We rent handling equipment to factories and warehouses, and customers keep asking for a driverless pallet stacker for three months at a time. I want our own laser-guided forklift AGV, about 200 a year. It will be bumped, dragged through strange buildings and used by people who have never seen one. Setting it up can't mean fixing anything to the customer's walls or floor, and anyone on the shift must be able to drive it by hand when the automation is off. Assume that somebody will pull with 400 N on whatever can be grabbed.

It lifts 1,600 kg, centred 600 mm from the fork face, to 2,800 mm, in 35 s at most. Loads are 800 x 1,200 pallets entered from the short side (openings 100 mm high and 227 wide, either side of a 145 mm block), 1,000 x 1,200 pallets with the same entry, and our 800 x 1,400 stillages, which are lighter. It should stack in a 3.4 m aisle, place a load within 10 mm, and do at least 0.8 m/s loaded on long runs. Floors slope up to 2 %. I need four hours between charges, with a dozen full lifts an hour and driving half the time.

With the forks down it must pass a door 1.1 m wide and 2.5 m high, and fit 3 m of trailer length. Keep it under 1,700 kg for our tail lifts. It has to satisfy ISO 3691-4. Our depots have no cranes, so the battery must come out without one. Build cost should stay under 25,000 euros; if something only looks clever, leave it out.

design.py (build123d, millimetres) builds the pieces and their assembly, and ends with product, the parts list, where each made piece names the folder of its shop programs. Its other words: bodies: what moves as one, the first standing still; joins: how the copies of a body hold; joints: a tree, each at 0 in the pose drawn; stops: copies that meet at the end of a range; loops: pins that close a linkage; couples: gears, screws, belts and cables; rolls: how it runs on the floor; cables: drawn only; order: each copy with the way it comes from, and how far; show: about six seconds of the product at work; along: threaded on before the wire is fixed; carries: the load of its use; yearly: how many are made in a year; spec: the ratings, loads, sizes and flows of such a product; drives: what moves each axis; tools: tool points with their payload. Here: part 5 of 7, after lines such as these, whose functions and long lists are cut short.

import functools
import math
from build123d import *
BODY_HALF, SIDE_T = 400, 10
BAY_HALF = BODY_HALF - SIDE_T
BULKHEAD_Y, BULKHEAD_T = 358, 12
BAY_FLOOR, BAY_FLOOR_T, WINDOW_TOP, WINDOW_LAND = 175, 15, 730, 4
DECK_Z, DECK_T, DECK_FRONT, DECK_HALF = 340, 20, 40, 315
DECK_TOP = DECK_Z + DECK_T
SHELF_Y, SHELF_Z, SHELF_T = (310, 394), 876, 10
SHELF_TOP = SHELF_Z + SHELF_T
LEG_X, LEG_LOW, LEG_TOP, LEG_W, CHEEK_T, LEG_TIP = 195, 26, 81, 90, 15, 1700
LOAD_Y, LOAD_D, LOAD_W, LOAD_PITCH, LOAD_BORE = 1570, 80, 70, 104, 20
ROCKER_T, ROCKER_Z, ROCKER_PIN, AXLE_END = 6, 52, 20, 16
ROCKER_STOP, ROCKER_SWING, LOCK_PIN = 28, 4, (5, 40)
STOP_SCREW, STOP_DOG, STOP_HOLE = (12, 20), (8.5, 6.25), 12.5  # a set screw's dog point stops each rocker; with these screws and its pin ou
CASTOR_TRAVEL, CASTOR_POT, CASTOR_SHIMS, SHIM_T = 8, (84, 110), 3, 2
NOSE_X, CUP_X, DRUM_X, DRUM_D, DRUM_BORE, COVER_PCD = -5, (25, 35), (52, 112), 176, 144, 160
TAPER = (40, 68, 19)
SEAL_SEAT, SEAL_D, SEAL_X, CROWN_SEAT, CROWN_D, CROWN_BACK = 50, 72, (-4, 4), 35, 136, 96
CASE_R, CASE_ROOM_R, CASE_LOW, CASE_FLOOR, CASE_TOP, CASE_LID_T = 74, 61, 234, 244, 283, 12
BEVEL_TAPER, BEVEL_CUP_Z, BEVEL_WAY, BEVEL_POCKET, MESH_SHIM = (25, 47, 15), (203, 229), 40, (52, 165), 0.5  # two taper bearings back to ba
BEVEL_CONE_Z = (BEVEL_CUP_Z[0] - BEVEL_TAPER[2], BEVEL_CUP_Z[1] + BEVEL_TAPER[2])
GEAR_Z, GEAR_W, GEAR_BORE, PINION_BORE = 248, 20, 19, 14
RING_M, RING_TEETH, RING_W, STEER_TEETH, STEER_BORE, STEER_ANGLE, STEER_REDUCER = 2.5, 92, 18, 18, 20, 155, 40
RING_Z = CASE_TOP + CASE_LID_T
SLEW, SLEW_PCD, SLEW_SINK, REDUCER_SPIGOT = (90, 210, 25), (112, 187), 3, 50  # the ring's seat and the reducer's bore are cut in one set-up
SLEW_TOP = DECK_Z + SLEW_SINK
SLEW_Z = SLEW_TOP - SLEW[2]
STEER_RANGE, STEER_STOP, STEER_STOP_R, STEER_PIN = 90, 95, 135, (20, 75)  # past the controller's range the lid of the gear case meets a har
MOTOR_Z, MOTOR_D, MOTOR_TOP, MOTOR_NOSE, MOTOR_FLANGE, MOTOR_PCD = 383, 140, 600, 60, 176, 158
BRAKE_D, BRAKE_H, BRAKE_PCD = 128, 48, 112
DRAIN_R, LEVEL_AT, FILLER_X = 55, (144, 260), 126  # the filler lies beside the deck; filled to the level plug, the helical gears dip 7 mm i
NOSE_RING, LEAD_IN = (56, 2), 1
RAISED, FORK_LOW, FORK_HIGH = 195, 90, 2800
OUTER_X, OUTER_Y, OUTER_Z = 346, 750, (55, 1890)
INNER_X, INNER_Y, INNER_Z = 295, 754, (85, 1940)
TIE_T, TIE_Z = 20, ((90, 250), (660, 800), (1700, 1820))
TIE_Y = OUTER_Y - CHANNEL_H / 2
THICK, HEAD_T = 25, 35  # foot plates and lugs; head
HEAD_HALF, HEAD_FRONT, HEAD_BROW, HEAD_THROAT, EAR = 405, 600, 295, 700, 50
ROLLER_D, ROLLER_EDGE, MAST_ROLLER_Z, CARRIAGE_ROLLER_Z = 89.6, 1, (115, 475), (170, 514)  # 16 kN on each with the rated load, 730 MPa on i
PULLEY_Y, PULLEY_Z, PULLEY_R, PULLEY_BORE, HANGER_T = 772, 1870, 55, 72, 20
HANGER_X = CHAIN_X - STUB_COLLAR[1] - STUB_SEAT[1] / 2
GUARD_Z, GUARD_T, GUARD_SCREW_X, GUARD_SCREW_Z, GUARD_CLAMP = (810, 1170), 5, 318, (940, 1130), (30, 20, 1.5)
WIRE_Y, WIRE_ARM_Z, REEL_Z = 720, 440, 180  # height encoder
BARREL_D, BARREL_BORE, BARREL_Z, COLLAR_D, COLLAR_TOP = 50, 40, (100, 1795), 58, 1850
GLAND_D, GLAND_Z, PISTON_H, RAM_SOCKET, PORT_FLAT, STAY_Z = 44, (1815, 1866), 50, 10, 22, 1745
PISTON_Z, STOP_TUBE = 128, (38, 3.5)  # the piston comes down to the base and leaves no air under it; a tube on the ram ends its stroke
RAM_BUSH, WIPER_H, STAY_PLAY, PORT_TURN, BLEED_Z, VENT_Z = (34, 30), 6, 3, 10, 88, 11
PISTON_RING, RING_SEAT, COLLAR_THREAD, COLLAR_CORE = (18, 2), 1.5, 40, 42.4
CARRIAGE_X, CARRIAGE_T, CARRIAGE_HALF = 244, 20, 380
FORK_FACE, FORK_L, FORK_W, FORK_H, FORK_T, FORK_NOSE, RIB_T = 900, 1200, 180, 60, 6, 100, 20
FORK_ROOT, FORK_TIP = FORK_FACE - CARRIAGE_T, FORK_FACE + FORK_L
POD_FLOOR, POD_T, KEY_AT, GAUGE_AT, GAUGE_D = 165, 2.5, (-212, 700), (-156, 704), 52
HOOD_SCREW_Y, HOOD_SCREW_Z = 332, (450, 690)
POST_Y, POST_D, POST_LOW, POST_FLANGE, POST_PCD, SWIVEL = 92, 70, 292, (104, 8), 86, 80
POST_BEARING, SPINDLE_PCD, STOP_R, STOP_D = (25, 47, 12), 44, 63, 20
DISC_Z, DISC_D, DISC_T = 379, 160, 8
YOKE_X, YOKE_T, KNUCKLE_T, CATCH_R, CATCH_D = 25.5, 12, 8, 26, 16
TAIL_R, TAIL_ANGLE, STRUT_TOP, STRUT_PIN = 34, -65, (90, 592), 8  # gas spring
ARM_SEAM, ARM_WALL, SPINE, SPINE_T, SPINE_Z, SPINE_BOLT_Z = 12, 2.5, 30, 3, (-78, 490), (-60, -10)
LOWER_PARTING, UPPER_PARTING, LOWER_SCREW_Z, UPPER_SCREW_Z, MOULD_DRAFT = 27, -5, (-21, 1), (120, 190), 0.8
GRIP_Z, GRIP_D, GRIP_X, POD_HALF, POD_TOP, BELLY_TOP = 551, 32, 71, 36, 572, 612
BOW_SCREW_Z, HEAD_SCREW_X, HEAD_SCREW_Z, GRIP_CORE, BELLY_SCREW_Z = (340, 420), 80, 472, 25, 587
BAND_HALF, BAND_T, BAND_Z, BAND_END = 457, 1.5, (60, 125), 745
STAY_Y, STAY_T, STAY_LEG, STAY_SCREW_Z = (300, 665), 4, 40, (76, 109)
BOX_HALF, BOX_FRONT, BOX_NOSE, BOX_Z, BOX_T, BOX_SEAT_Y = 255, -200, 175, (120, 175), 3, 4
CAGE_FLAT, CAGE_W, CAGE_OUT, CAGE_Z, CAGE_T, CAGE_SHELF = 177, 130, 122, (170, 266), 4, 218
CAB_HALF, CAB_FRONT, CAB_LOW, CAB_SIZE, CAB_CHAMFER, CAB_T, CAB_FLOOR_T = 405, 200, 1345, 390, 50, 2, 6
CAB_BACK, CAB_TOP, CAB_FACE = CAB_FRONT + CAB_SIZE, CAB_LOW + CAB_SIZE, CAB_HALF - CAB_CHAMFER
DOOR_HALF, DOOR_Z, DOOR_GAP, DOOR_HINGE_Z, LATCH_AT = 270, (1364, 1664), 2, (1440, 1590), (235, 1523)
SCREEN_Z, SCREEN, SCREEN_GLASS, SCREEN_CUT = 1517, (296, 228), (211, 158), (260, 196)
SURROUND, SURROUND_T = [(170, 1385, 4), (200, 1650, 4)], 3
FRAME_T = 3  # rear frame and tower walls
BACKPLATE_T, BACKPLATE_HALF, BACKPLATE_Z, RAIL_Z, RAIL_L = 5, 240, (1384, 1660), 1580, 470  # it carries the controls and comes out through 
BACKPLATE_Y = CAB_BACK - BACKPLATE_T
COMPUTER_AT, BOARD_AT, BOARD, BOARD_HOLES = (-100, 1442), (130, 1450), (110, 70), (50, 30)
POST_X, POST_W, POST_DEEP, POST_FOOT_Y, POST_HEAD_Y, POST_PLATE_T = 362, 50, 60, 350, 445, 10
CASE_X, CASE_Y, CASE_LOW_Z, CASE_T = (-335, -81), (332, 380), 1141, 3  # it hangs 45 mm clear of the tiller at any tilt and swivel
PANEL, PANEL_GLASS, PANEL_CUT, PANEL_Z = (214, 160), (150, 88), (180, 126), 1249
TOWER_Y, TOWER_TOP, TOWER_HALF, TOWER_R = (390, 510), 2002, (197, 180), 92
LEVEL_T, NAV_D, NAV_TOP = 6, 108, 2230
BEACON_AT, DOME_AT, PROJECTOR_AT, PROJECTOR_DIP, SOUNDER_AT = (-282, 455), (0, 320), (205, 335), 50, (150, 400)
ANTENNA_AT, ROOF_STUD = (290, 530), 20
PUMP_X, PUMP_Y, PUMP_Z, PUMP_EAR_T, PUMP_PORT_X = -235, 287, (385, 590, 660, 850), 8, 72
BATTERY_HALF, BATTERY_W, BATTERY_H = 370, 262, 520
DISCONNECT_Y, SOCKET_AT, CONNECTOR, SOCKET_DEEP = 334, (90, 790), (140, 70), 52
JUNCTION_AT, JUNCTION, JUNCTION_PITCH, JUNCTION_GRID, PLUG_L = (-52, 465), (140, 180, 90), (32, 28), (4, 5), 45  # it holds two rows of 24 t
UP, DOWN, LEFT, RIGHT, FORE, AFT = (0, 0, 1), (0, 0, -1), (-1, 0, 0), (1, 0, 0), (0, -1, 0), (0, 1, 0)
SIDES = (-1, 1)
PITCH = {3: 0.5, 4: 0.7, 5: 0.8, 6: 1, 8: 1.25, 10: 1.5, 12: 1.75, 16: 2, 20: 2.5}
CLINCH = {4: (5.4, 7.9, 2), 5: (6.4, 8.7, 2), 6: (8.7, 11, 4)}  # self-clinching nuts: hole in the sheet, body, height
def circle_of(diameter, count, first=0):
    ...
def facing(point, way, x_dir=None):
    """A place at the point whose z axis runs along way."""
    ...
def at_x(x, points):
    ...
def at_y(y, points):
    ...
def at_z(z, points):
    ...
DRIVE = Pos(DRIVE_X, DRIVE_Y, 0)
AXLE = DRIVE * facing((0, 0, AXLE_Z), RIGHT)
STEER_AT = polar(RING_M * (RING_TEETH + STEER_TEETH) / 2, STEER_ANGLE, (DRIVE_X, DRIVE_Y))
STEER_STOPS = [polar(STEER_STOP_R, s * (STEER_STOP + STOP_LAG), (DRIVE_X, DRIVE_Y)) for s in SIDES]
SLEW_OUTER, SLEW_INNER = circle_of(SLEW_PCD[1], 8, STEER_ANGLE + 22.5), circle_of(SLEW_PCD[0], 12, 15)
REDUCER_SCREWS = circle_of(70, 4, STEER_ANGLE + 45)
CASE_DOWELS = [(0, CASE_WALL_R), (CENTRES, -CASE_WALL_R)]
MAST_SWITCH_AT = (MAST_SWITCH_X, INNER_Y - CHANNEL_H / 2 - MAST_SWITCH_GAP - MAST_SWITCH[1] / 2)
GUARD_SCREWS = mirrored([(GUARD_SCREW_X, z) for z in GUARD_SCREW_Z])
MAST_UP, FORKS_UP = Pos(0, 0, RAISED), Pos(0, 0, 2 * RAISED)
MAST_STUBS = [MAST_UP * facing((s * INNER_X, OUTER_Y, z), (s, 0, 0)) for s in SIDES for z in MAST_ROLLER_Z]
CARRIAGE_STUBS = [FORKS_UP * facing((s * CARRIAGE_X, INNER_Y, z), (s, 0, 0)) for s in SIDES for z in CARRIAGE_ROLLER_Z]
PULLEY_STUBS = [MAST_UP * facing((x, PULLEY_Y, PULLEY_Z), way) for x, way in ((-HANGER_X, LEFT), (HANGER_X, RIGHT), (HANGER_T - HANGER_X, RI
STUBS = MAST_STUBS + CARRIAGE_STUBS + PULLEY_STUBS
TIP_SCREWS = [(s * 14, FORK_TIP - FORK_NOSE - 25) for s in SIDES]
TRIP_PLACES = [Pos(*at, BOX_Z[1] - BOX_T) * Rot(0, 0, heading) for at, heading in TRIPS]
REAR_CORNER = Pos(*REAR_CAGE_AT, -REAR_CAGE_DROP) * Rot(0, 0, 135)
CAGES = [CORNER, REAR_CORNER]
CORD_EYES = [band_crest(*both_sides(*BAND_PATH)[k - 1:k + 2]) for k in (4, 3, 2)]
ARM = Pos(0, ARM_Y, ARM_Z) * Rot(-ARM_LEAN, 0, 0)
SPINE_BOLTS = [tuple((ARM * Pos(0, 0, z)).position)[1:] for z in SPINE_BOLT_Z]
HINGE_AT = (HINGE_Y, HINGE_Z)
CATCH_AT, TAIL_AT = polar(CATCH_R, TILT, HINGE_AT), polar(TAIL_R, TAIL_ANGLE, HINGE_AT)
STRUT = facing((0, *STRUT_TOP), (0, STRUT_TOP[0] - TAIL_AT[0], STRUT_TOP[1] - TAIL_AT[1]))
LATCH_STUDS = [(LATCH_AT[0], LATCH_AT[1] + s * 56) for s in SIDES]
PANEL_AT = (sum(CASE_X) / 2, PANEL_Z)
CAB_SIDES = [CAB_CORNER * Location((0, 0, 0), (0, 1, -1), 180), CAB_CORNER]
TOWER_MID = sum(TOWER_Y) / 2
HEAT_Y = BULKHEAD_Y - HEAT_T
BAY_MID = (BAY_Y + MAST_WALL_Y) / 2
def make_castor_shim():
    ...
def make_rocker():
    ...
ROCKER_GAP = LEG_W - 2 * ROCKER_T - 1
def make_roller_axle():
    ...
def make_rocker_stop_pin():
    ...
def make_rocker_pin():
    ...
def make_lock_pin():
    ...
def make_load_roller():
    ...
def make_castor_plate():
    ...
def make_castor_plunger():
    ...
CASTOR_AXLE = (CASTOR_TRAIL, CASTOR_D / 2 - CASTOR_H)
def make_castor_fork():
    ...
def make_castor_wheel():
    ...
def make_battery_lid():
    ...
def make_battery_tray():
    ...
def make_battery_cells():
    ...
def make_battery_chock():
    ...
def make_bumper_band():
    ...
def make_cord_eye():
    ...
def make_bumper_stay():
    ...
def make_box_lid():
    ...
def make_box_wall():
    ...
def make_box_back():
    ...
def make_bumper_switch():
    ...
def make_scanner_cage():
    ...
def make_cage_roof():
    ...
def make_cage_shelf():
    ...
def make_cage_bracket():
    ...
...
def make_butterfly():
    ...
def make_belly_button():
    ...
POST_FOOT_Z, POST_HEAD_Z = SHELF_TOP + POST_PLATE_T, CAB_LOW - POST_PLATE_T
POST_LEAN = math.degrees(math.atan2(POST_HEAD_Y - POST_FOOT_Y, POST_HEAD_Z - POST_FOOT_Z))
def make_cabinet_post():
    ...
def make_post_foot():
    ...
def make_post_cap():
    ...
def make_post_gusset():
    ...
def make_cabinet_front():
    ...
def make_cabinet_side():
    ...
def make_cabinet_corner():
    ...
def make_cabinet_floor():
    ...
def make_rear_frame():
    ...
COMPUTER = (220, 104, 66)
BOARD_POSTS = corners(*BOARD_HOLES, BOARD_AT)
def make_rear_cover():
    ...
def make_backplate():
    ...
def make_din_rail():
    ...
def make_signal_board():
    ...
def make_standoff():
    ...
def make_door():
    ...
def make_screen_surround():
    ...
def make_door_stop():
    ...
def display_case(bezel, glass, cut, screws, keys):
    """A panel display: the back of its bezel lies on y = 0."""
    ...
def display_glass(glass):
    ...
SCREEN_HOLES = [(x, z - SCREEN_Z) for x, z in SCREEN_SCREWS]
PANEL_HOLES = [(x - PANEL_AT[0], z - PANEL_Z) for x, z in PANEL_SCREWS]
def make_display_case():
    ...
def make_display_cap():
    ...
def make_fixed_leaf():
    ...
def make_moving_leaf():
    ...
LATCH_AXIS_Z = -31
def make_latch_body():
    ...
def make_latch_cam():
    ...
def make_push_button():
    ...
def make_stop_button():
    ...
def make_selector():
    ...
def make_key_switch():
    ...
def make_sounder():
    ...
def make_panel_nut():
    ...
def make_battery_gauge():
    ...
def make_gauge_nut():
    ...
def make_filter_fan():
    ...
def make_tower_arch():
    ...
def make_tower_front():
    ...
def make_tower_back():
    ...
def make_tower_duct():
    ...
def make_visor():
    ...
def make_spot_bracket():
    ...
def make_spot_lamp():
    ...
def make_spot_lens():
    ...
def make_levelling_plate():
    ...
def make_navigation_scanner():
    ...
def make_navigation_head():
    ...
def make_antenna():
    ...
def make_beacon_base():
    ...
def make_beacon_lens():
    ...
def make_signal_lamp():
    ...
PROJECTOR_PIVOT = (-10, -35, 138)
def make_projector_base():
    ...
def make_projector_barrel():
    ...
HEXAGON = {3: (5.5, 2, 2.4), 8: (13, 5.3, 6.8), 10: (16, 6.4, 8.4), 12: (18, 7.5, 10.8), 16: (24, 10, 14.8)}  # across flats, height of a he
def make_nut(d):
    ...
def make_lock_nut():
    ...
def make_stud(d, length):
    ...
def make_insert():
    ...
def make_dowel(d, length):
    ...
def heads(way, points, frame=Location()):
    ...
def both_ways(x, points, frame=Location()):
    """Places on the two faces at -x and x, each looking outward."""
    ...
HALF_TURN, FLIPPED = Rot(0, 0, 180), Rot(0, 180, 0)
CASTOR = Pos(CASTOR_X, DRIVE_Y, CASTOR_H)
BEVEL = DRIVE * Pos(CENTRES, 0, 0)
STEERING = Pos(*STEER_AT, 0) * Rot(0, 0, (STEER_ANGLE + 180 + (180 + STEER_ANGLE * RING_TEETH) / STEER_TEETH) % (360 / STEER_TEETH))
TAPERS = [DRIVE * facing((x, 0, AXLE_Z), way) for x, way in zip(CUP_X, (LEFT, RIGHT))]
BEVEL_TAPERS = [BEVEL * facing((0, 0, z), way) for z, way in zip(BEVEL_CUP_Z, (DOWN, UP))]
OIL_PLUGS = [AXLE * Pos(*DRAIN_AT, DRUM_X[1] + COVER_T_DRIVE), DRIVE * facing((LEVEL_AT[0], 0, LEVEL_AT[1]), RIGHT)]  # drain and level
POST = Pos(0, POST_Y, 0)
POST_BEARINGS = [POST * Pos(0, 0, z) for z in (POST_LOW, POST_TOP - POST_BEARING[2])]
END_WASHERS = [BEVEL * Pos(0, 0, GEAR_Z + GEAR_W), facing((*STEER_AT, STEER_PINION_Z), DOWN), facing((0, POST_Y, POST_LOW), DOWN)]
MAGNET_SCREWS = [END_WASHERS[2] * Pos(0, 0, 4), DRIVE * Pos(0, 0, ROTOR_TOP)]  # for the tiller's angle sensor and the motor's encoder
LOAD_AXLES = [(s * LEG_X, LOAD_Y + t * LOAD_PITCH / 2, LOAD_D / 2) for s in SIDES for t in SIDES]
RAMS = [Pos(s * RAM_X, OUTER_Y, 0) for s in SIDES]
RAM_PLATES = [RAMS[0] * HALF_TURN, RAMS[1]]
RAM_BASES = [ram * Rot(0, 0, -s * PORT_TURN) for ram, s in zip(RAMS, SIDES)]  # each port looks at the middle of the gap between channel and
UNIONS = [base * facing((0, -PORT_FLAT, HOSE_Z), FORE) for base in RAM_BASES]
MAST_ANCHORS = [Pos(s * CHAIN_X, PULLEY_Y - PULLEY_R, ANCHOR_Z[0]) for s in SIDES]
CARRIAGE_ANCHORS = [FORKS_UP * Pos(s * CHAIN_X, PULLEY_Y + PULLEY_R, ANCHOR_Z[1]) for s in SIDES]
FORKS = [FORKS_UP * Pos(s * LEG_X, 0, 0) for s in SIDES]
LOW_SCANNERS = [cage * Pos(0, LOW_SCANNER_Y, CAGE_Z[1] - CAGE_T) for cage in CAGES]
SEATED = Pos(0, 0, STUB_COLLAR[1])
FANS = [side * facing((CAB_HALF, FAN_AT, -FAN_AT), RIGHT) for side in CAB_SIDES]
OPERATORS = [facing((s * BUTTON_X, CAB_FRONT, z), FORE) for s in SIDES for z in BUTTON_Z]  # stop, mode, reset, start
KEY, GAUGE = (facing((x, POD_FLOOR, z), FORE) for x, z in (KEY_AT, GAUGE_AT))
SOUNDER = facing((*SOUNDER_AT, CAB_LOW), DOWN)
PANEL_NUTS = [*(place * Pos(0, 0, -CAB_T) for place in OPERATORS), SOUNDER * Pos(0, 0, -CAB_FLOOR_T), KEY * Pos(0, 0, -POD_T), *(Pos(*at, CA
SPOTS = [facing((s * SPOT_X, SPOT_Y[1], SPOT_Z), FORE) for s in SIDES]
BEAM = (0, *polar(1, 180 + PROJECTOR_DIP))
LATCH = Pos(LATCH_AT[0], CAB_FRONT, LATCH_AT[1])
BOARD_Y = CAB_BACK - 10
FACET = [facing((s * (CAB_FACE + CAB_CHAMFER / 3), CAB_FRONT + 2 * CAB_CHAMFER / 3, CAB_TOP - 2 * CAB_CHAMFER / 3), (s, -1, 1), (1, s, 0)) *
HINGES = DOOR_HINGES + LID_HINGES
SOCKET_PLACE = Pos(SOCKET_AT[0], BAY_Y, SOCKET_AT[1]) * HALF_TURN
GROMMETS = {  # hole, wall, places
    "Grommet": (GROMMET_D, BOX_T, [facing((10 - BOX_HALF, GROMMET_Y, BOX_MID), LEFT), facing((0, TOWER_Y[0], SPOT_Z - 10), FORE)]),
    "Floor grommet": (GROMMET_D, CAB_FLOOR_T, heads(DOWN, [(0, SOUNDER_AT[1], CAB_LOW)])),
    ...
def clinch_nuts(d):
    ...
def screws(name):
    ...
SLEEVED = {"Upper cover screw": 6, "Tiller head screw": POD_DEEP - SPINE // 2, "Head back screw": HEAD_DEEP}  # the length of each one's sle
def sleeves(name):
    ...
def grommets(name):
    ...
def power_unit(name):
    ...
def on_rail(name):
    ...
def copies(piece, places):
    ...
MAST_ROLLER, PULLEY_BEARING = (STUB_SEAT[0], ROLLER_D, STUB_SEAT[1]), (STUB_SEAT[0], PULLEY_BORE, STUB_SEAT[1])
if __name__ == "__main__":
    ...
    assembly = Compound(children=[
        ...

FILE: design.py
        *copies(make_rocker(), [Pos(s * LEG_X + t * (ROCKER_GAP + ROCKER_T) / 2, LOAD_Y, ROCKER_Z) for s in SIDES for t in SIDES]),  # Rocker
        *copies(make_roller_axle(), heads(RIGHT, LOAD_AXLES)),  # Roller axle
        *copies(make_load_roller(), heads(RIGHT, LOAD_AXLES)),  # Load roller
        *copies(make_rocker_pin(), both_ways(LEG_X, [(LOAD_Y, ROCKER_Z)])),  # Rocker pin
        *copies(make_lock_pin(), [Pos(s * (LEG_X + (LEG_W + CHEEK_T) / 2), LOAD_Y, ROCKER_Z - LOCK_PIN[1] / 2) for s in SIDES]),  # Lock pin
        *copies(make_rocker_stop_pin(), [facing((s * LEG_X + t * (LEG_W / 2 + CHEEK_T), LOAD_Y + ROCKER_STOP, ROCKER_Z), (t, 0, 0)) for s in SIDES for t in SIDES]),  # Rocker stop pin
        CASTOR * make_castor_plate(),  # Castor plate-1
        CASTOR * make_castor_plunger(),  # Castor plunger-1
        *copies(make_castor_shim(), [CASTOR * turn * Pos(0, 0, k * SHIM_T) for k in range(CASTOR_SHIMS) for turn in (HALF_TURN, Location())]),  # Castor shim
        CASTOR * make_castor_fork(),  # Castor fork-1
        CASTOR * facing((0, *CASTOR_AXLE), RIGHT) * make_castor_wheel(),  # Castor wheel-1
        Pos(0, BAY_MID, BAY_FLOOR) * make_battery_tray(),  # Battery tray-1
        Pos(0, BAY_MID, BAY_FLOOR) * make_battery_cells(),  # Battery cells-1
        *copies(make_battery_chock(), [Pos(s * (BATTERY_HALF + 10), BAY_MID, BAY_FLOOR) for s in SIDES]),  # Battery chock
        SOCKET_PLACE * flanged_unit(*CONNECTOR, SOCKET_DEEP, 6),  # Battery socket-1
        Pos(JUNCTION_AT[0], BULKHEAD_Y, JUNCTION_AT[1]) * make_junction_box(),  # Junction box-1
        Location() * make_battery_lid(),  # Battery lid-1
        *copies(make_fixed_leaf(), HINGES),  # Fixed leaf
        *copies(make_moving_leaf(), HINGES),  # Moving leaf
        Location() * make_bumper_band(),  # Bumper band-1
        *copies(make_cord_eye(), [eye * Pos(0, 0, -BAND_T) * FLIPPED for eye in CORD_EYES]),  # Cord eye
        *copies(make_bumper_stay(), [Pos(s * BODY_HALF, y, sum(BAND_Z) / 2) * Rot(0, 90 - 90 * s, 0) for s in SIDES for y in STAY_Y]),  # Bumper stay
        Location() * make_box_lid(),  # Box lid-1
        Location() * make_box_wall(),  # Box wall-1
        Pos(0, BOX_SEAT_Y, 0) * make_box_back(),  # Box back-1
        *copies(make_bumper_switch(), TRIP_PLACES),  # Bumper switch
        *copies(make_scanner_cage(), CAGES),  # Scanner cage
        *copies(make_cage_roof(), [cage * Pos(0, 0, CAGE_Z[1]) for cage in CAGES]),  # Cage roof
        *copies(make_cage_shelf(), [cage * Pos(0, 0, CAGE_SHELF) for cage in CAGES]),  # Cage shelf
        REAR_CORNER * make_cage_bracket(),  # Cage bracket-1
        *copies(make_low_scanner_base(), LOW_SCANNERS),  # Low scanner base
        *copies(make_low_scanner_head(), LOW_SCANNERS),  # Low scanner head
        Location() * make_hood(),  # Hood-1
        Location() * make_instrument_pod(),  # Instrument pod-1
        *copies(make_hood_block(), [Pos(0, 0, z) * Rot(0, 90 - 90 * s, 0) for s in SIDES for z in HOOD_SCREW_Z]),  # Hood block
        *copies(make_insert(), both_ways(BAY_HALF, [(HOOD_SCREW_Y, z) for z in HOOD_SCREW_Z])),  # Hood insert
        KEY * make_key_switch(),  # Key switch-1
        GAUGE * make_battery_gauge(),  # Battery gauge-1
        GAUGE * Pos(0, 0, -POD_T - 8) * make_gauge_nut(),  # Gauge nut-1
        DRIVE * make_gear_case(),  # Gear case-1
        DRIVE * Pos(0, 0, CASE_TOP) * make_case_lid(),  # Case lid-1
        *copies(make_dowel(6, 20), [DRIVE * Pos(x, y, CASE_TOP - 10) for x, y in CASE_DOWELS]),  # Case dowel
        AXLE * Pos(0, 0, DRUM_X[1]) * make_case_cover(),  # Case cover-1
        AXLE * Pos(0, 0, DRUM_X[1] - 4) * make_o_ring(139, 3),  # Cover O-ring-1
        *copies(make_oil_plug(), OIL_PLUGS),  # Oil plug
        DRIVE * Pos(FILLER_X, 0, RING_Z) * make_filler_plug(),  # Filler plug-1
        *copies(make_taper_cup(), TAPERS),  # Taper cup
        *copies(make_taper_cone(), TAPERS),  # Taper cone
        AXLE * Pos(0, 0, CUP_X[0]) * make_cone_spacer(),  # Cone spacer-1
        AXLE * Pos(0, 0, CUP_X[1] + TAPER[2]) * make_crown_shim(),  # Crown shim-1
        AXLE * Pos(0, 0, SEAL_X[0]) * make_shaft_seal(),  # Shaft seal-1
        AXLE * make_wheel_shaft(),  # Wheel shaft-1
        AXLE * make_wheel_key(),  # Wheel key-1
        AXLE * make_wheel_centre(),  # Wheel centre-1
        AXLE * make_wheel_tyre(),  # Wheel tyre-1
        AXLE * make_crown_wheel(),  # Crown wheel-1
        AXLE * Pos(0, 0, CROWN_BACK) * make_crown_washer(),  # Crown washer-1
        BEVEL * make_bevel_pinion(),  # Bevel pinion-1
        *copies(make_bevel_cup(), BEVEL_TAPERS),  # Bevel cup
        *copies(make_bevel_cone(), BEVEL_TAPERS),  # Bevel cone
        BEVEL * Pos(0, 0, BEVEL_CUP_Z[0]) * make_bevel_spacer(),  # Bevel spacer-1
        BEVEL * Pos(0, 0, BEVEL_CONE_Z[0] - MESH_SHIM) * make_mesh_shim(),  # Mesh shim-1
        BEVEL * Pos(0, 0, GEAR_Z) * make_helical_wheel(),  # Helical wheel-1
        *copies(make_end_washer(), END_WASHERS),  # End washer
        DRIVE * Pos(0, 0, GEAR_Z) * make_motor_pinion(),  # Motor pinion-1
        DRIVE * Pos(0, 0, RING_Z) * make_ring_gear(),  # Ring gear-1
        DRIVE * Pos(0, 0, SLEW_Z) * make_slewing_inner_ring(),  # Slewing inner ring-1
        DRIVE * Pos(0, 0, SLEW_Z) * make_slewing_outer_ring(),  # Slewing outer ring-1
        DRIVE * Pos(0, 0, SLEW_TOP) * make_motor_adaptor(),  # Motor adaptor-1
        DRIVE * make_traction_motor(),  # Traction motor-1
        DRIVE * make_traction_rotor(),  # Traction rotor-1
        DRIVE * Pos(0, 0, NOSE_RING_Z) * make_o_ring(*NOSE_RING),  # Motor O-ring-1
        *copies(make_magnet_screw(), MAGNET_SCREWS),  # Magnet screw
        DRIVE * Pos(0, 0, MOTOR_TOP) * make_brake_body(),  # Brake body-1
        DRIVE * Pos(0, 0, MOTOR_TOP) * make_brake_disc(),  # Brake disc-1
        DRIVE * Pos(0, 0, MOTOR_TOP + BRAKE_H) * make_motor_encoder(),  # Motor encoder-1
        Pos(*STEER_AT, DECK_TOP) * make_steering_motor(),  # Steering motor-1
        STEERING * Pos(0, 0, DECK_TOP) * make_steering_shaft(),  # Steering shaft-1
        STEERING * Pos(0, 0, STEER_PINION_Z) * make_steering_pinion(),  # Steering pinion-1
        *copies(make_dowel(*STEER_PIN), heads(DOWN, at_z(DECK_TOP, STEER_STOPS))),  # Steering stop pin
        Pos(PUMP_X, PUMP_Y, 0) * make_oil_tank(),  # Oil tank-1
        Pos(PUMP_X, PUMP_Y, 0) * make_valve_block(),  # Valve block-1
        Pos(PUMP_X, PUMP_Y, 0) * make_pump_motor(),  # Pump motor-1
        Pos(0, HEAT_Y, 0) * make_heat_plate(),  # Heat plate-1
        power_unit("Traction controller"),  # Traction controller-1
        power_unit("Steering controller"),  # Steering controller-1
        power_unit("Line contactor"),  # Line contactor-1
        power_unit("Pump contactor"),  # Pump contactor-1
        power_unit("Fuse block"),  # Fuse block-1
        Pos(0, DISCONNECT_Y, SHELF_Z) * make_disconnect_switch(),  # Disconnect switch-1
        Pos(0, DISCONNECT_Y, SHELF_TOP) * make_disconnect_knob(),  # Disconnect knob-1
        Pos(-OUTER_X, OUTER_Y, 0) * Rot(0, 0, -90) * make_left_outer_channel(),  # Left outer channel-1
        Pos(OUTER_X, OUTER_Y, 0) * Rot(0, 0, 90) * make_right_outer_channel(),  # Right outer channel-1
        Pos(0, TIE_Y, 0) * make_lower_tie(),  # Lower tie-1
        Pos(0, TIE_Y, 0) * make_middle_tie(),  # Middle tie-1
        Pos(0, TIE_Y, 0) * make_top_tie(),  # Top tie-1
        *copies(make_mast_foot(), [ram * Pos(0, 0, OUTER_Z[0]) for ram in RAM_PLATES]),  # Mast foot
        *copies(make_cylinder_stay(), [ram * Pos(0, 0, STAY_Z) for ram in RAM_PLATES]),  # Cylinder stay
        *copies(make_mast_anchor_lug(), MAST_ANCHORS),  # Mast anchor lug
        *copies(make_standing_chain(), MAST_ANCHORS),  # Standing chain
        *copies(make_chain_anchor(), CARRIAGE_ANCHORS),  # Chain anchor
        *copies(make_nut(16), [anchor * Pos(0, 0, z) for anchor in MAST_ANCHORS + CARRIAGE_ANCHORS for z in (THICK, -HEXAGON[16][2])]),  # Anchor nut
        Pos(0, TIE_Y, 0) * make_mast_guard(),  # Mast guard-1
        *copies(make_guard_clamp(), heads(FORE, at_y(TIE_Y - GUARD_T, GUARD_SCREWS))),  # Guard clamp
        Pos(*MAST_SWITCH_AT, TIE_Z[0][1]) * make_mast_switch(),  # Mast switch-1
        Pos(0, TIE_Y, REEL_Z) * make_height_encoder(),  # Height encoder-1
        *copies(make_cylinder_base(), [base * Pos(0, 0, OUTER_Z[0]) for base in RAM_BASES]),  # Cylinder base
        *copies(make_bleed_screw(), [base * facing((0, BARREL_D / 2, BLEED_Z), AFT) for base in RAM_BASES]),  # Bleed screw
        *copies(make_hose_union(), UNIONS),  # Hose union
        *copies(make_cylinder_barrel(), [ram * Pos(0, 0, BARREL_Z[0]) for ram in RAMS]),  # Cylinder barrel
        *copies(make_cylinder_collar(), [ram * Pos(0, 0, BARREL_Z[1]) for ram in RAMS]),  # Cylinder collar
        *copies(make_gland(), [ram * Pos(0, 0, COLLAR_TOP) for ram in RAMS]),  # Gland
        *copies(make_ram_bush(), [ram * Pos(0, 0, GLAND_Z[1] - WIPER_H - RAM_BUSH[1]) for ram in RAMS]),  # Ram bush
        *copies(make_wiper(), [ram * Pos(0, 0, GLAND_Z[1] - WIPER_H) for ram in RAMS]),  # Wiper
        *copies(make_vent_filter(), [ram * facing((0, COLLAR_D / 2, BARREL_Z[1] + VENT_Z), AFT) for ram in RAMS]),  # Vent filter
        *copies(make_stop_tube(), [MAST_UP * ram * Pos(0, 0, PISTON_Z + PISTON_H) for ram in RAMS]),  # Stop tube
        *copies(make_piston(), [MAST_UP * ram * Pos(0, 0, PISTON_Z) for ram in RAMS]),  # Piston
        *copies(make_piston_seal(), [MAST_UP * ram * Pos(0, 0, PISTON_Z) for ram in RAMS]),  # Piston seal
        *copies(make_o_ring(*PISTON_RING), [MAST_UP * ram * Pos(0, 0, RAM_LOW - RING_SEAT / 2) for ram in RAMS]),  # Piston O-ring
        *copies(make_seal_washer(), [MAST_UP * ram * Pos(0, 0, PISTON_Z - 4) for ram in RAMS]),  # Seal washer
        *copies(make_ram(), [MAST_UP * ram * Pos(0, 0, RAM_LOW) for ram in RAMS]),  # Ram
        MAST_UP * Pos(-INNER_X, INNER_Y, 0) * Rot(0, 0, -90) * make_left_inner_channel(),  # Left inner channel-1
        MAST_UP * Pos(INNER_X, INNER_Y, 0) * Rot(0, 0, 90) * make_right_inner_channel(),  # Right inner channel-1
        MAST_UP * Pos(0, INNER_Y, 0) * make_inner_tie(),  # Inner tie-1
        *copies(make_mast_ear(), [MAST_UP * Pos(s * (INNER_X + EAR / 2), INNER_Y, INNER_Z[1]) for s in SIDES]),  # Mast ear
        MAST_UP * Pos(0, 0, INNER_Z[1]) * make_mast_head(),  # Mast head-1
        *copies(make_ram_socket(), [MAST_UP * ram * Pos(0, 0, INNER_Z[1]) for ram in RAMS]),  # Ram socket
        *copies(make_pulley_hanger(), [MAST_UP * Pos(s * (HANGER_X - HANGER_T / 2), PULLEY_Y, PULLEY_Z) for s in SIDES]),  # Pulley hanger
        *copies(make_stub_axle(), STUBS),  # Stub axle
        *copies(make_thrust_pad(), [stub * Pos(0, 0, STUB_END) for stub in STUBS]),  # Thrust pad
        *copies(inner_ring(*MAST_ROLLER), [stub * SEATED for stub in MAST_STUBS + CARRIAGE_STUBS]),  # Roller inner ring
        *copies(outer_ring(*MAST_ROLLER, ROLLER_EDGE), [stub * SEATED for stub in MAST_STUBS + CARRIAGE_STUBS]),  # Roller outer ring
        *copies(inner_ring(*PULLEY_BEARING), [stub * SEATED for stub in PULLEY_STUBS]),  # Pulley inner ring
        *copies(outer_ring(*PULLEY_BEARING), [stub * SEATED for stub in PULLEY_STUBS]),  # Pulley outer ring
        *copies(make_pulley(), [stub * SEATED for stub in PULLEY_STUBS]),  # Pulley
        FORKS_UP * Pos(0, FORK_ROOT, 0) * make_carriage_plate(),  # Carriage plate-1
        *copies(make_carriage_cheek(), [FORKS_UP * Pos(s * (CARRIAGE_X - CARRIAGE_T / 2), 0, 0) for s in SIDES]),  # Carriage cheek
        *copies(make_carriage_anchor_lug(), [anchor * Pos(0, 0, THICK / 2) * turn for anchor, turn in zip(CARRIAGE_ANCHORS, (FLIPPED, Location()))]),  # Carriage anchor lug
        FORKS_UP * Pos(0, 0, WIRE_ARM_Z) * make_wire_arm(),  # Wire arm-1
        *copies(make_fork(), FORKS),  # Fork
        *copies(make_fork_rib(), [fork * Pos(t * RIB_X, 0, 0) for fork in FORKS for t in SIDES]),  # Fork rib
        *copies(make_tip_sensor(), [fork * Pos(0, TIP_SCREWS[0][1], FORK_LOW - FORK_T) for fork in FORKS]),  # Tip sensor
        POST * make_tiller_post(),  # Tiller post-1
        POST * Pos(0, STOP_R, DECK_Z) * make_dowel(STOP_D, 45),  # Swivel stop pin-1
        *copies(inner_ring(*POST_BEARING), POST_BEARINGS),  # Post bearing inner ring
        *copies(outer_ring(*POST_BEARING), POST_BEARINGS),  # Post bearing outer ring
        POST * Pos(0, 0, POST_LOW + POST_BEARING[2]) * make_post_spacer(),  # Post spacer-1
        POST * make_tiller_spindle(),  # Tiller spindle-1
        POST * Pos(0, 0, POST_LOW) * make_angle_sensor(),  # Angle sensor-1
        POST * Pos(0, 0, DISC_Z) * make_swivel_disc(),  # Swivel disc-1
        *copies(make_swivel_cheek(), [Pos(-YOKE_X - YOKE_T, 0, 0), Pos(YOKE_X, 0, 0)]),  # Swivel cheek
        Pos(YOKE_X - 9, 0, 0) * make_brake_switch(),  # Brake switch-1
        POST * make_tiller_foot(),  # Tiller foot-1
        *copies(make_knuckle(), [Pos(-SPINE / 2 - KNUCKLE_T, 0, 0), Pos(SPINE / 2, 0, 0)]),  # Knuckle
        *copies(make_hinge_bush(), both_ways(SPINE / 2 + KNUCKLE_T, [HINGE_AT])),  # Hinge bush
        facing((0, *HINGE_AT), RIGHT) * make_hinge_pin(),  # Hinge pin-1
        *copies(make_dowel(CATCH_D, 22), both_ways(SPINE / 2, [CATCH_AT])),  # Catch pin
        facing((-35, *STRUT_TOP), RIGHT) * make_dowel(STRUT_PIN, 70),  # Upper spring pin-1
        facing((-22.5, *TAIL_AT), RIGHT) * make_dowel(STRUT_PIN, 45),  # Lower spring pin-1
        STRUT * make_gas_spring_tube(),  # Gas spring tube-1
        STRUT * make_gas_spring_rod(),  # Gas spring rod-1
        ARM * make_spine(),  # Spine-1
        ARM * make_lower_arm_cover(),  # Lower arm cover-1
        ARM * make_upper_arm_cover(),  # Upper arm cover-1
        ARM * make_arm_back(),  # Arm back-1
        *copies(make_insert(), heads(AFT, [(0, -SPINE / 2, z) for z in (*LOWER_SCREW_Z, *UPPER_SCREW_Z, HEAD_SCREW_Z)] + [(s * HEAD_SCREW_X, 0, HEAD_SCREW_Z - 3) for s in SIDES], ARM)),  # Cover insert
        *sleeves("Upper cover screw"),  # Upper cover sleeve
        *sleeves("Tiller head screw"),  # Tiller head sleeve
        *sleeves("Head back screw"),  # Head back sleeve
        *copies(make_lock_nut(), heads(LEFT, at_x(-SPINE / 2 - KNUCKLE_T, SPINE_BOLTS))),  # Arm nut
        ARM * make_bow(),  # Bow-1
        ARM * make_tiller_head(),  # Tiller head-1
        ARM * make_head_back(),  # Head back-1
        ARM * make_throttle_unit(),  # Throttle unit-1
        ARM * make_belly_plunger(),  # Belly plunger-1
        ARM * facing((0, 0, GRIP_Z), RIGHT) * make_throttle_shaft(),  # Throttle shaft-1
        *copies(make_butterfly(), both_ways(BUTTERFLY_X, [(0, GRIP_Z)], ARM)),  # Butterfly
        ARM * make_belly_button(),  # Belly button-1
        *copies(make_cabinet_post(), [Pos(s * POST_X, POST_FOOT_Y, POST_FOOT_Z) * Rot(-POST_LEAN, 0, 0) for s in SIDES]),  # Cabinet post
        *copies(make_post_foot(), [Pos(0, 0, POST_FOOT_Z - POST_PLATE_T / 2) * turn for turn in (FLIPPED, Location())]),  # Post foot
        *copies(make_post_cap(), [Pos(0, 0, POST_HEAD_Z + POST_PLATE_T / 2) * turn for turn in (FLIPPED, Location())]),  # Post cap
        *copies(make_post_gusset(), [Pos(s * (POST_X + POST_W / 2 + 1.5), 0, 0) for s in SIDES]),  # Post gusset
        Pos(0, 0, CAB_LOW) * make_cabinet_floor(),  # Cabinet floor-1
        Location() * make_cabinet_front(),  # Cabinet front-1
        *copies(make_cabinet_side(), CAB_SIDES),  # Cabinet side

        *copies(make_cabinet_corner(), FACET),  # Cabinet corner
        Pos(0, CAB_BACK, 0) * make_rear_frame(),  # Rear frame-1
        Pos(0, CAB_FRONT + CAB_T, DOOR_Z[0] + 30) * make_door_stop(),  # Door stop-1
        Pos(0, CAB_BACK, 0) * make_rear_cover(),  # Rear cover-1
        Pos(0, BACKPLATE_Y, 0) * make_backplate(),  # Backplate-1
        Pos(0, BACKPLATE_Y, RAIL_Z) * make_din_rail(),  # Mounting rail-1
        on_rail("Logic controller"),  # Logic controller-1
        on_rail("Safety relay"),  # Safety relay-1
        on_rail("Converter"),  # Converter-1
        on_rail("Radio"),  # Radio-1
        on_rail("Terminal row"),  # Terminal row-1
        Pos(COMPUTER_AT[0], BACKPLATE_Y, COMPUTER_AT[1]) * flanged_unit(*COMPUTER, 4),  # Computer-1
        *copies(make_standoff(), heads(FORE, at_y(CAB_BACK, BOARD_POSTS))),  # Standoff
        facing((BOARD_AT[0], BOARD_Y, BOARD_AT[1]), FORE) * make_signal_board(),  # Signal board-1
        Location() * make_door(),  # Door-1
        Pos(0, CAB_FRONT, 0) * make_screen_surround(),  # Screen surround-1
        Pos(0, CAB_FRONT - SURROUND_T, SCREEN_Z) * display_case(SCREEN, SCREEN_GLASS, SCREEN_CUT, SCREEN_HOLES, True),  # Touchscreen-1
        Pos(0, CAB_FRONT - SURROUND_T, SCREEN_Z) * display_glass(SCREEN_GLASS),  # Touchscreen glass-1
        *copies(make_stud(3, 10), heads(AFT, at_y(CAB_FRONT, LATCH_STUDS))),  # Latch stud
        *copies(make_nut(3), heads(AFT, at_y(CAB_FRONT + CAB_T + 3, LATCH_STUDS))),  # Latch nut
        LATCH * make_latch_body(),  # Latch body-1
        LATCH * Pos(0, 0, LATCH_AXIS_Z) * make_latch_cam(),  # Latch cam-1
        OPERATORS[0] * make_stop_button(),  # Stop button-1
        OPERATORS[1] * make_selector(),  # Mode selector-1
        OPERATORS[2] * make_push_button(),  # Reset button-1
        OPERATORS[3] * make_push_button(),  # Start button-1
        SOUNDER * make_sounder(),  # Sounder-1
        *copies(make_panel_nut(), PANEL_NUTS),  # Panel nut
        *copies(make_filter_fan(), FANS),  # Filter fan
        Location() * make_display_case(),  # Display case-1
        Location() * make_display_cap(),  # Display cap-1
        Pos(PANEL_AT[0], CASE_Y[0], PANEL_Z) * display_case(PANEL, PANEL_GLASS, PANEL_CUT, PANEL_HOLES, False),  # Small display-1
        Pos(PANEL_AT[0], CASE_Y[0], PANEL_Z) * display_glass(PANEL_GLASS),  # Small display glass-1
        Location() * make_tower_arch(),  # Tower arch-1
        Pos(0, TOWER_Y[0], 0) * make_tower_front(),  # Tower front-1
        Pos(0, TOWER_Y[1] - FRAME_T, 0) * make_tower_back(),  # Tower back-1
        Pos(0, TOWER_MID, CAB_TOP) * make_tower_duct(),  # Tower duct-1
        Location() * make_visor(),  # Visor-1
        Location() * make_spot_bracket(),  # Spot bracket-1
        *copies(make_spot_lamp(), SPOTS),  # Spot lamp
        *copies(make_spot_lens(), SPOTS),  # Spot lens
        Pos(0, 0, TOWER_TOP) * make_levelling_plate(),  # Levelling plate-1
        Pos(0, TOWER_MID, TOWER_TOP + LEVEL_T) * make_navigation_scanner(),  # Navigation scanner-1
        Pos(0, TOWER_MID, TOWER_TOP + LEVEL_T) * make_navigation_head(),  # Navigation head-1
        Pos(*BEACON_AT, CAB_TOP) * make_beacon_base(),  # Beacon base-1
        Pos(*BEACON_AT, CAB_TOP) * make_beacon_lens(),  # Beacon lens-1
        Pos(*DOME_AT, CAB_TOP) * make_signal_lamp(),  # Signal lamp-1
        Pos(*ANTENNA_AT, CAB_TOP) * make_antenna(),  # Antenna-1
        Pos(*PROJECTOR_AT, CAB_TOP) * make_projector_base(),  # Projector base-1
        Pos(*PROJECTOR_AT, CAB_TOP) * facing(PROJECTOR_PIVOT, BEAM) * make_projector_barrel(),  # Projector barrel-1
        *grommets("Grommet"),  # Grommet
        *grommets("Floor grommet"),  # Floor grommet
        *grommets("Post grommet"),  # Post grommet
        *grommets("Duct grommet"),  # Duct grommet
        *grommets("Hose grommet"),  # Hose grommet
        *grommets("Lead grommet"),  # Lead grommet
        *grommets("Deck grommet"),  # Deck grommet
        *grommets("Mast grommet"),  # Mast grommet
        *grommets("Skirt grommet"),  # Skirt grommet
        *clinch_nuts(4),  # Clinch nut M4
        *clinch_nuts(5),  # Clinch nut M5
        *clinch_nuts(6),  # Clinch nut M6
        *screws("Skirt bolt"),  # Skirt bolt
        *screws("Castor bolt"),  # Castor bolt
        *screws("Chock screw"),  # Chock screw
        *screws("Lid hinge screw"),  # Lid hinge screw
        *screws("Lid leaf screw"),  # Lid leaf screw
        *screws("Stay screw"),  # Stay screw
        *screws("Band screw"),  # Band screw
        *screws("Cord eye screw"),  # Cord eye screw
        *screws("Box screw"),  # Box screw
        *screws("Bumper switch screw"),  # Bumper switch screw
        *screws("Cage screw"),  # Cage screw
        *screws("Low scanner screw"),  # Low scanner screw
        *screws("Hood screw"),  # Hood screw
        *screws("Wheel bolt"),  # Wheel bolt
        *screws("Crown bolt"),  # Crown bolt
        *screws("End bolt"),  # End bolt
        *screws("Case cover screw"),  # Case cover screw
        *screws("Case lid screw"),  # Case lid screw
        *screws("Ring gear screw"),  # Ring gear screw
        *screws("Adaptor screw"),  # Adaptor screw
        *screws("Slewing ring screw"),  # Slewing ring screw
        *screws("Motor screw"),  # Motor screw
        *screws("Brake screw"),  # Brake screw
        *screws("Encoder screw"),  # Encoder screw
        *screws("Reducer screw"),  # Reducer screw
        *screws("Pump screw"),  # Pump screw
        *screws("Tank screw"),  # Tank screw
        *screws("Heat plate screw"),  # Heat plate screw
        *screws("Controller screw"),  # Controller screw
        *screws("Socket screw"),  # Socket screw
        *screws("Junction box screw"),  # Junction box screw
        *screws("Disconnect screw"),  # Disconnect screw
        *screws("Mast screw"),  # Mast screw
        *screws("Cylinder screw"),  # Cylinder screw
        *screws("Piston screw"),  # Piston screw
        *screws("Mast head screw"),  # Mast head screw
        *screws("Pad screw"),  # Pad screw
        *screws("Guard screw"),  # Guard screw
        *screws("Mast switch screw"),  # Mast switch screw
        *screws("Reel screw"),  # Reel screw
        *screws("Tip sensor screw"),  # Tip sensor screw
        *screws("Post screw"),  # Post screw
        *screws("Angle sensor screw"),  # Angle sensor screw
        *screws("Disc screw"),  # Disc screw
        *screws("Brake switch screw"),  # Brake switch screw
        *screws("Foot cover screw"),  # Foot cover screw
        *screws("Arm screw"),  # Arm screw
        *screws("Lower cover screw"),  # Lower cover screw
        *screws("Upper cover screw"),  # Upper cover screw
        *screws("Tiller head screw"),  # Tiller head screw
        *screws("Head back screw"),  # Head back screw
        *screws("Bow screw"),  # Bow screw
        *screws("Throttle screw"),  # Throttle screw
        *screws("Butterfly screw"),  # Butterfly screw
        *screws("Belly button screw"),  # Belly button screw
        *screws("Post foot bolt"),  # Post foot bolt
        *screws("Post cap screw"),  # Post cap screw
        *screws("Rear cover screw"),  # Rear cover screw
        *screws("Backplate screw"),  # Backplate screw
        *screws("Rail screw"),  # Rail screw
        *screws("Computer screw"),  # Computer screw
        *screws("Board screw"),  # Board screw
        *screws("Screen screw"),  # Screen screw
        *screws("Door hinge screw"),  # Door hinge screw
        *screws("Door leaf screw"),  # Door leaf screw
        *screws("Fan screw"),  # Fan screw
        *screws("Visor screw"),  # Visor screw
        *screws("Spot bracket screw"),  # Spot bracket screw
        *screws("Spot screw"),  # Spot screw
        *screws("Levelling screw"),  # Levelling screw
        *screws("Scanner screw"),  # Scanner screw
        *screws("Panel screw"),  # Panel screw
        *screws("Display case screw"),  # Display case screw
    ])

# ---------------------------------------------------------------- the product

RED, BLACK, BARE = "#d8352a paint", "#1c1c1e paint", "blackened steel"
RED_PLASTIC, BLACK_PLASTIC, GREY_PLASTIC = "#d8352a plastic", "#222326 plastic", "#8d9094 plastic"
S235, S355, DC01, C45, GEAR_STEEL = "mild steel S235", "structural steel S355", "steel DC01", "steel C45", "case-hardening steel 16MnCr5"
MADE = [  # material, finish, pieces
    (S355, RED, ["Bulkhead", "Mast wall", "Left side plate", "Right side plate", "Battery floor", "Deck", "Deck rib", "Castor seat", "Castor web", "Skirt lug", "Leg bar", "Leg cheek", "Leg knee", "Leg nose"]),
    (S355, BLACK, ["Shelf", "Rocker", "Left outer channel", "Right outer channel", "Lower tie", "Middle tie", "Top tie", "Mast foot", "Cylinder stay", "Mast anchor lug", "Left inner channel", "Right inner channel",
                   "Inner tie", "Mast ear", "Mast head", "Ram socket", "Pulley hanger", "Stub axle", "Carriage plate", "Carriage cheek", "Carriage anchor lug", "Wire arm", "Fork", "Fork rib", "Cylinder base", "Cylinder barrel",
                   "Cylinder collar", "Case lid", "Swivel disc", "Swivel cheek", "Knuckle", "Spot bracket"]),
    (S235, BLACK, ["Battery chock", "Bumper stay", "Box lid", "Box wall", "Box back", "Scanner cage", "Cage roof", "Cage shelf", "Cage bracket", "Spine", "Cabinet post", "Post foot", "Post cap", "Post gusset", "Levelling plate",
                   "Screen surround", "Tower arch", "Tower front", "Tower back", "Tower duct"]),
    (DC01, BLACK, ["Battery lid"]),
    (DC01, RED, ["Cabinet front", "Cabinet side", "Cabinet corner", "Rear frame", "Door", "Door stop"]),
    (S235, RED, ["Cabinet floor", "Rear cover"]),
    (DC01, "#e8512a paint", ["Display case", "Display cap"]),
    ("stainless spring steel 301", "#e3cf2e paint", ["Bumper band"]),
    ("cast iron", RED, ["Skirt"]),
    ("cast iron", "#4a4d52 paint", ["Gear case"]),
    (C45, BARE, ["Roller axle", "Rocker pin", "Hinge pin", "Wheel shaft", "Case cover", "Crown washer", "End washer", "Seal washer", "Ring gear", "Motor adaptor", "Pulley", "Gland", "Tiller post", "Cone spacer", "Bevel spacer", "Post spacer"]),
    (S235, BARE, ["Stop tube"]),
    ("galvanised steel DX51D", "zinc steel", ["Castor shim", "Skirt shim", "Guard clamp"]),
    ("alloy steel 42CrMo4", BARE, ["Tiller spindle"]),
    (GEAR_STEEL, "steel", ["Helical wheel", "Motor pinion", "Steering pinion"]),
    ("hardened shaft steel", "chrome", ["Ram"]),
    ("phosphor bronze", "bronze", ["Thrust pad", "Piston"]),
    ("aluminium 6061-T6", "aluminium", ["Heat plate", "Backplate"]),
    ("PC", "clear", ["Mast guard"]),
    ("ABS", BLACK_PLASTIC, ["Hood", "Instrument pod", "Tiller head", "Head back"]),
    ("ABS", RED_PLASTIC, ["Tiller foot", "Lower arm cover", "Upper arm cover", "Arm back", "Visor"]),
    ("PA12", BLACK_PLASTIC, ["Hood block"]),
    ("PA12", RED, ["Butterfly", "Belly button"]),
    ("aluminium A356", RED, ["Bow"]),
    ("FR4", "green plastic", ["Signal board"]),
]


def female(d, depth, way, points, pitch=None):
    return [{"male": False, "d": d, "pitch": pitch or PITCH[d], "from": list(p), "to": list(Vector(p) + Vector(way) * depth)} for p in points]


def male(d, pitch, low, high):
    return [{"male": True, "d": d, "pitch": pitch, "from": [0, 0, high], "to": [0, 0, low]}]


def unit(name, finish, grams, threads=None, material="steel"):
    return {"bought": name, "finish": finish, "material": material, "grams": grams, **({"threads": threads} if threads else {})}


CASTOR_NAME, BATTERY_NAME, HINGE_NAME = "spring-loaded swivel castor 150 x 58, polyurethane, 1100 kg, preload 5 kN, 100 N/mm, 8 mm travel", "traction battery 24 V 270 Ah, lead-acid, in its tray", "torque hinge 40 x 40, 1.2 N m, for M4, with stop at 90 degrees"
BEVEL_NAME, SLEW_NAME = "spiral bevel reducer set 6:44, lapped pair", "slewing ring 90 x 210 x 25, crossed rollers, sealed"
MOTOR_NAME, BRAKE_NAME = "AC traction motor 24 V 1.5 kW 2230 rpm, with shaft seal", "spring-applied brake 24 V 30 W 16 N m"
STEER_NAME, PUMP_NAME = f"steering servo motor 24 V 0.3 kW with multi-turn absolute encoder and planetary reducer {STEER_REDUCER}:1", "hydraulic power unit 24 V 3 kW, 3.4 ml gear pump, check, relief, blocking and lowering valves"
TAPER_NAME, ROLLER_NAME = "taper roller bearing 32008", "mast roller 35 x 89.6 x 27, sealed"
BEVEL_TAPER_NAME, SHEAVE_NAME = "taper roller bearing 32005", "double row angular contact bearing 3207-2RS"
LOW_NAME, NAV_NAME = "safety laser scanner 24 V 4 W, IEC 61496 type 3, PL d, two outputs, 270 degrees, switched protective and warning fields to 3 m", "navigation laser scanner 24 V 10 W, 360 degrees, Ethernet"
SPRING_NAME, THROTTLE_NAME = "gas spring 10/22 with welded eyes, stroke 45, length 173, 1000 N", "tiller switch unit 24 V with throttle sensor, belly switch and keys for lift, lower and horn"
SCREEN_NAME, PANEL_NAME, LATCH_NAME = "touchscreen 10.4 inch 24 V 12 W", "display 7 inch 24 V 6 W", "flush quarter-turn cabinet latch 30 x 92"
SPOT_NAME, BEACON_NAME, PROJECTOR_NAME = "blue warning spot 24 V 6 W", "red LED beacon 24 V 3 W", "floor projector 24 V 20 W on its stand"
WHEEL_NAME, DISCONNECT_NAME, GAUGE_NAME = "drive wheel 230 x 70, polyurethane on iron, 5 x PCD 80", "emergency disconnect switch 24 V 400 A", "battery gauge and hour meter 24 V, 52 mm"
OPERATOR_THREAD, ROOF_THREAD = male(22, 1, -20, 0), male(22, 1, -ROOF_STUD, 0)
BOUGHT = {
    "Hole plug": unit("rubber plug for a 16 mm hole", "black rubber", 3, material="rubber EPDM"),
    "Load roller": unit("load roller 80 x 70, polyurethane, with two sealed bearings", "#b0552a plastic", 1100),
    "Castor plate": unit(CASTOR_NAME, "zinc steel", 3400), "Castor plunger": unit(CASTOR_NAME, "zinc steel", 1800), "Castor fork": unit(CASTOR_NAME, "zinc steel", 1600), "Castor wheel": unit(CASTOR_NAME, "#b0552a plastic", 2900),
    "Battery tray": unit(BATTERY_NAME, RED, 48000), "Battery cells": unit(BATTERY_NAME, BLACK_PLASTIC, 215000, material="PP"),
    "Battery socket": unit("battery connector 24 V 320 A, which also takes the charger", GREY_PLASTIC, 620, material="PA6"),
    "Junction box": unit("junction box IP65, 136 x 150 x 80, with 48 terminals 24 V 10 A and 20 keyed sockets", GREY_PLASTIC, 1100, material="PC"),
    "Fixed leaf": unit(HINGE_NAME, "stainless steel", 16), "Moving leaf": unit(HINGE_NAME, "stainless steel", 12),
    "Bumper switch": unit("cord-pull safety switch 24 V, 2 NC, with eye and tensioner", BLACK_PLASTIC, 120, female(4, 8, DOWN, [(s * 14, 12, 0) for s in SIDES]), "PA6"),
    "Cord eye": unit("eye nut M5, stainless", "stainless steel", 6, female(5, 7.5, UP, [(0, 0, 0)]), "stainless steel 304"),
    "Low scanner base": unit(LOW_NAME, BLACK, 480, female(5, 10, DOWN, at_z(0, LOW_SCANNER_HOLES)), "aluminium"), "Low scanner head": unit(LOW_NAME, "#2a6fb5 plastic", 100, material="PC"),
    "Key switch": unit("key switch 22 mm 24 V, two poles of 10 A", "chrome", 60, OPERATOR_THREAD),
    "Battery gauge": unit(GAUGE_NAME, BLACK_PLASTIC, 80, male(GAUGE_D, 1.5, -34, 0), "ABS"), "Gauge nut": unit("gauge ring nut M52x1.5", BLACK_PLASTIC, 8, female(GAUGE_D, 8, UP, [(0, 0, 0)], 1.5), "ABS"),
    "Rocker stop pin": unit("set screw ISO 4028 M12 x 20 with dog point and locking patch", BARE, 12, male(STOP_SCREW[0], PITCH[STOP_SCREW[0]], STOP_DOG[1] - STOP_SCREW[1], 0)),
    "Case dowel": {"bought": "ISO2338 6x20"}, "Cover O-ring": {"bought": "ORING 139x3"}, "Piston O-ring": {"bought": "ORING 18x2"},
    "Motor O-ring": {"bought": "ORING 56x2"}, "Steering stop pin": unit("hardened dowel pin 20 m6 x 75, steel, ISO 8734", "ground steel", 183, material="hardened steel, 60 HRC"),
    "Filler plug": unit("filler and breather plug M10x1 with captive NBR seal", "brass", 16, male(10, 1, -8, 0), "brass"),
    "Magnet screw": unit("magnet screw M8 x 20, diametral magnet in its head, for contactless angle sensors", "stainless steel", 12, male(8, PITCH[8], -20, 0), "stainless steel 304"),
    "Lock pin": unit("slotted spring pin ISO 8752 5 x 40, heavy duty", BARE, 4, material="spring steel"), "Oil plug": unit("screw plug M10x1 with captive NBR seal", "zinc steel", 8, male(10, 1, -8, 0)),
    "Taper cup": unit(TAPER_NAME, "steel", 100), "Taper cone": unit(TAPER_NAME, "steel", 170),
    "Shaft seal": unit("radial shaft seal 50 x 72 x 8, NBR", "black rubber", 25, material="rubber NBR"), "Wheel key": unit("parallel key DIN 6885 A 10x8x36", "steel", 21),
    "Wheel centre": unit(WHEEL_NAME, "#4a4d52 paint", 5800, material="cast iron"), "Wheel tyre": unit(WHEEL_NAME, "#b0552a plastic", 1100, material="TPU"),
    "Crown wheel": unit(BEVEL_NAME, "steel", 1900), "Bevel pinion": unit(BEVEL_NAME, "steel", 420, female(8, 19, DOWN, [(0, 0, GEAR_Z + GEAR_W - 0.5)])),
    "Bevel cup": unit(BEVEL_TAPER_NAME, "steel", 40), "Bevel cone": unit(BEVEL_TAPER_NAME, "steel", 75), "Mesh shim": unit("shim washer DIN 988 25 x 35 x 0.5", "steel", 2),
    "Crown shim": unit("shim washer DIN 988 35 x 45 x 1", "steel", 5),
    "Slewing inner ring": unit(SLEW_NAME, "steel", 2000), "Slewing outer ring": unit(SLEW_NAME, "steel", 2900, female(10, SLEW[2], UP, at_z(0, SLEW_OUTER))),
    "Traction motor": unit(MOTOR_NAME, "aluminium", 14500, female(6, 14, DOWN, at_z(MOTOR_TOP, circle_of(BRAKE_PCD, 3, 90))), "aluminium"),
    "Traction rotor": unit(MOTOR_NAME, "steel", 6500, female(8, 21, DOWN, [(0, 0, ROTOR_TOP)])),
    "Brake body": unit(BRAKE_NAME, "zinc steel", 3100, female(4, 8, DOWN, [(s * 36, 0, BRAKE_H) for s in SIDES])), "Brake disc": unit(BRAKE_NAME, BARE, 250),
    "Motor encoder": unit("magnetic motor encoder 5 V, 64 pulses, two channels", BLACK_PLASTIC, 90, material="PA6"),
    "Steering motor": unit(STEER_NAME, BLACK, 6200, female(6, 13, UP, at_z(0, REDUCER_SCREWS))), "Steering shaft": unit(STEER_NAME, "steel", 600, female(8, 19, UP, [(0, 0, STEER_PINION_Z + 0.5 - DECK_TOP)])),
    "Oil tank": unit("oil tank 6 l with breather, filled", "#e6e2d2 plastic", 6500, female(6, 14, DOWN, at_z(PUMP_Z[1], TANK_SCREWS)), "HDPE"), "Pump motor": unit(PUMP_NAME, BLACK, 12500),
    "Valve block": unit(PUMP_NAME, "aluminium", 5800, material="aluminium"),
    "Traction controller": unit("AC motor controller 24 V 200 A with 200 A fuse, key switch input with precharge, CAN, safe torque off, coil outputs, 5 V sensor supply", BLACK_PLASTIC, 1700, material="aluminium"),
    "Steering controller": unit("servo drive 24 V 40 A, separate logic supply with precharge, CAN, safe torque off", "#2a4f8f paint", 750, material="aluminium"),
    "Line contactor": unit("contactor 24 V 400 A with mirror contact", BLACK_PLASTIC, 900, material="PA6"), "Pump contactor": unit("contactor 24 V 200 A with mirror contact and 200 A fuse", BLACK_PLASTIC, 430, material="PA6"),
    "Fuse block": unit("fuse block with 250 A, 40 A, 15 A, 10 A and 6 A fuses and a minus stud", BLACK_PLASTIC, 200, material="PA6"),
    "Disconnect switch": unit(DISCONNECT_NAME, BLACK_PLASTIC, 700, female(5, 10, DOWN, [(s * 28, 0, 0) for s in SIDES]), "PA6"), "Disconnect knob": unit(DISCONNECT_NAME, RED_PLASTIC, 25, material="PA6"),
    "Standing chain": unit("leaf chain LH1223 with M16 anchor", BARE, 1500, male(16, 2, -25, THICK + 25)), "Chain anchor": unit("leaf chain anchor M16", BARE, 240, male(16, 2, -25, THICK + 25)),
    "Anchor nut": {"bought": "ISO4032 M16"}, "Arm nut": {"bought": "ISO7040 M8"}, "Latch stud": {"bought": "STUD M3x10"}, "Latch nut": {"bought": "ISO4032 M3"},
    **{f"Clinch nut M{d}": {"bought": f"CLINCH M{d}"} for d in CLINCH},
    **{name: unit(f"push-in rubber grommet for a {hole} mm hole, {hole} x {hole - 4}, {wall} mm panel", "black rubber", round(hole * (wall + 6) / 130), material="rubber") for name, (hole, wall, places) in GROMMETS.items()},
    **{name.replace("screw", "sleeve"): unit(f"spacer sleeve 8 x 6.2 x {length}", "zinc steel", round(0.16 * length)) for name, length in SLEEVED.items()},
    "Mast switch": unit("flat inductive safety switch 24 V, PL d, two outputs, 8 mm range", "yellow plastic", 90, material="PA6"),
    "Height encoder": unit("draw-wire encoder 3 m 24 V, CAN", "aluminium", 650, material="aluminium"),
    "Hose union": unit("hose union G3/8 to M14x1.5 with captive face seal and hose-burst valve", "zinc steel", 55, male(PORT_D, PORT_PITCH, -8, 0)),
    "Wiper": unit("rod wiper 30 x 38 x 6, polyurethane", "black rubber", 3, material="rubber NBR"), "Piston seal": unit("piston U-seal 40 x 30 x 7, polyurethane with back-up ring, 400 bar", "black rubber", 4, material="TPU"),
    "Ram bush": unit("wrapped dry bush 30 x 34 x 30, PTFE on bronze", "bronze", 46, material="phosphor bronze"),
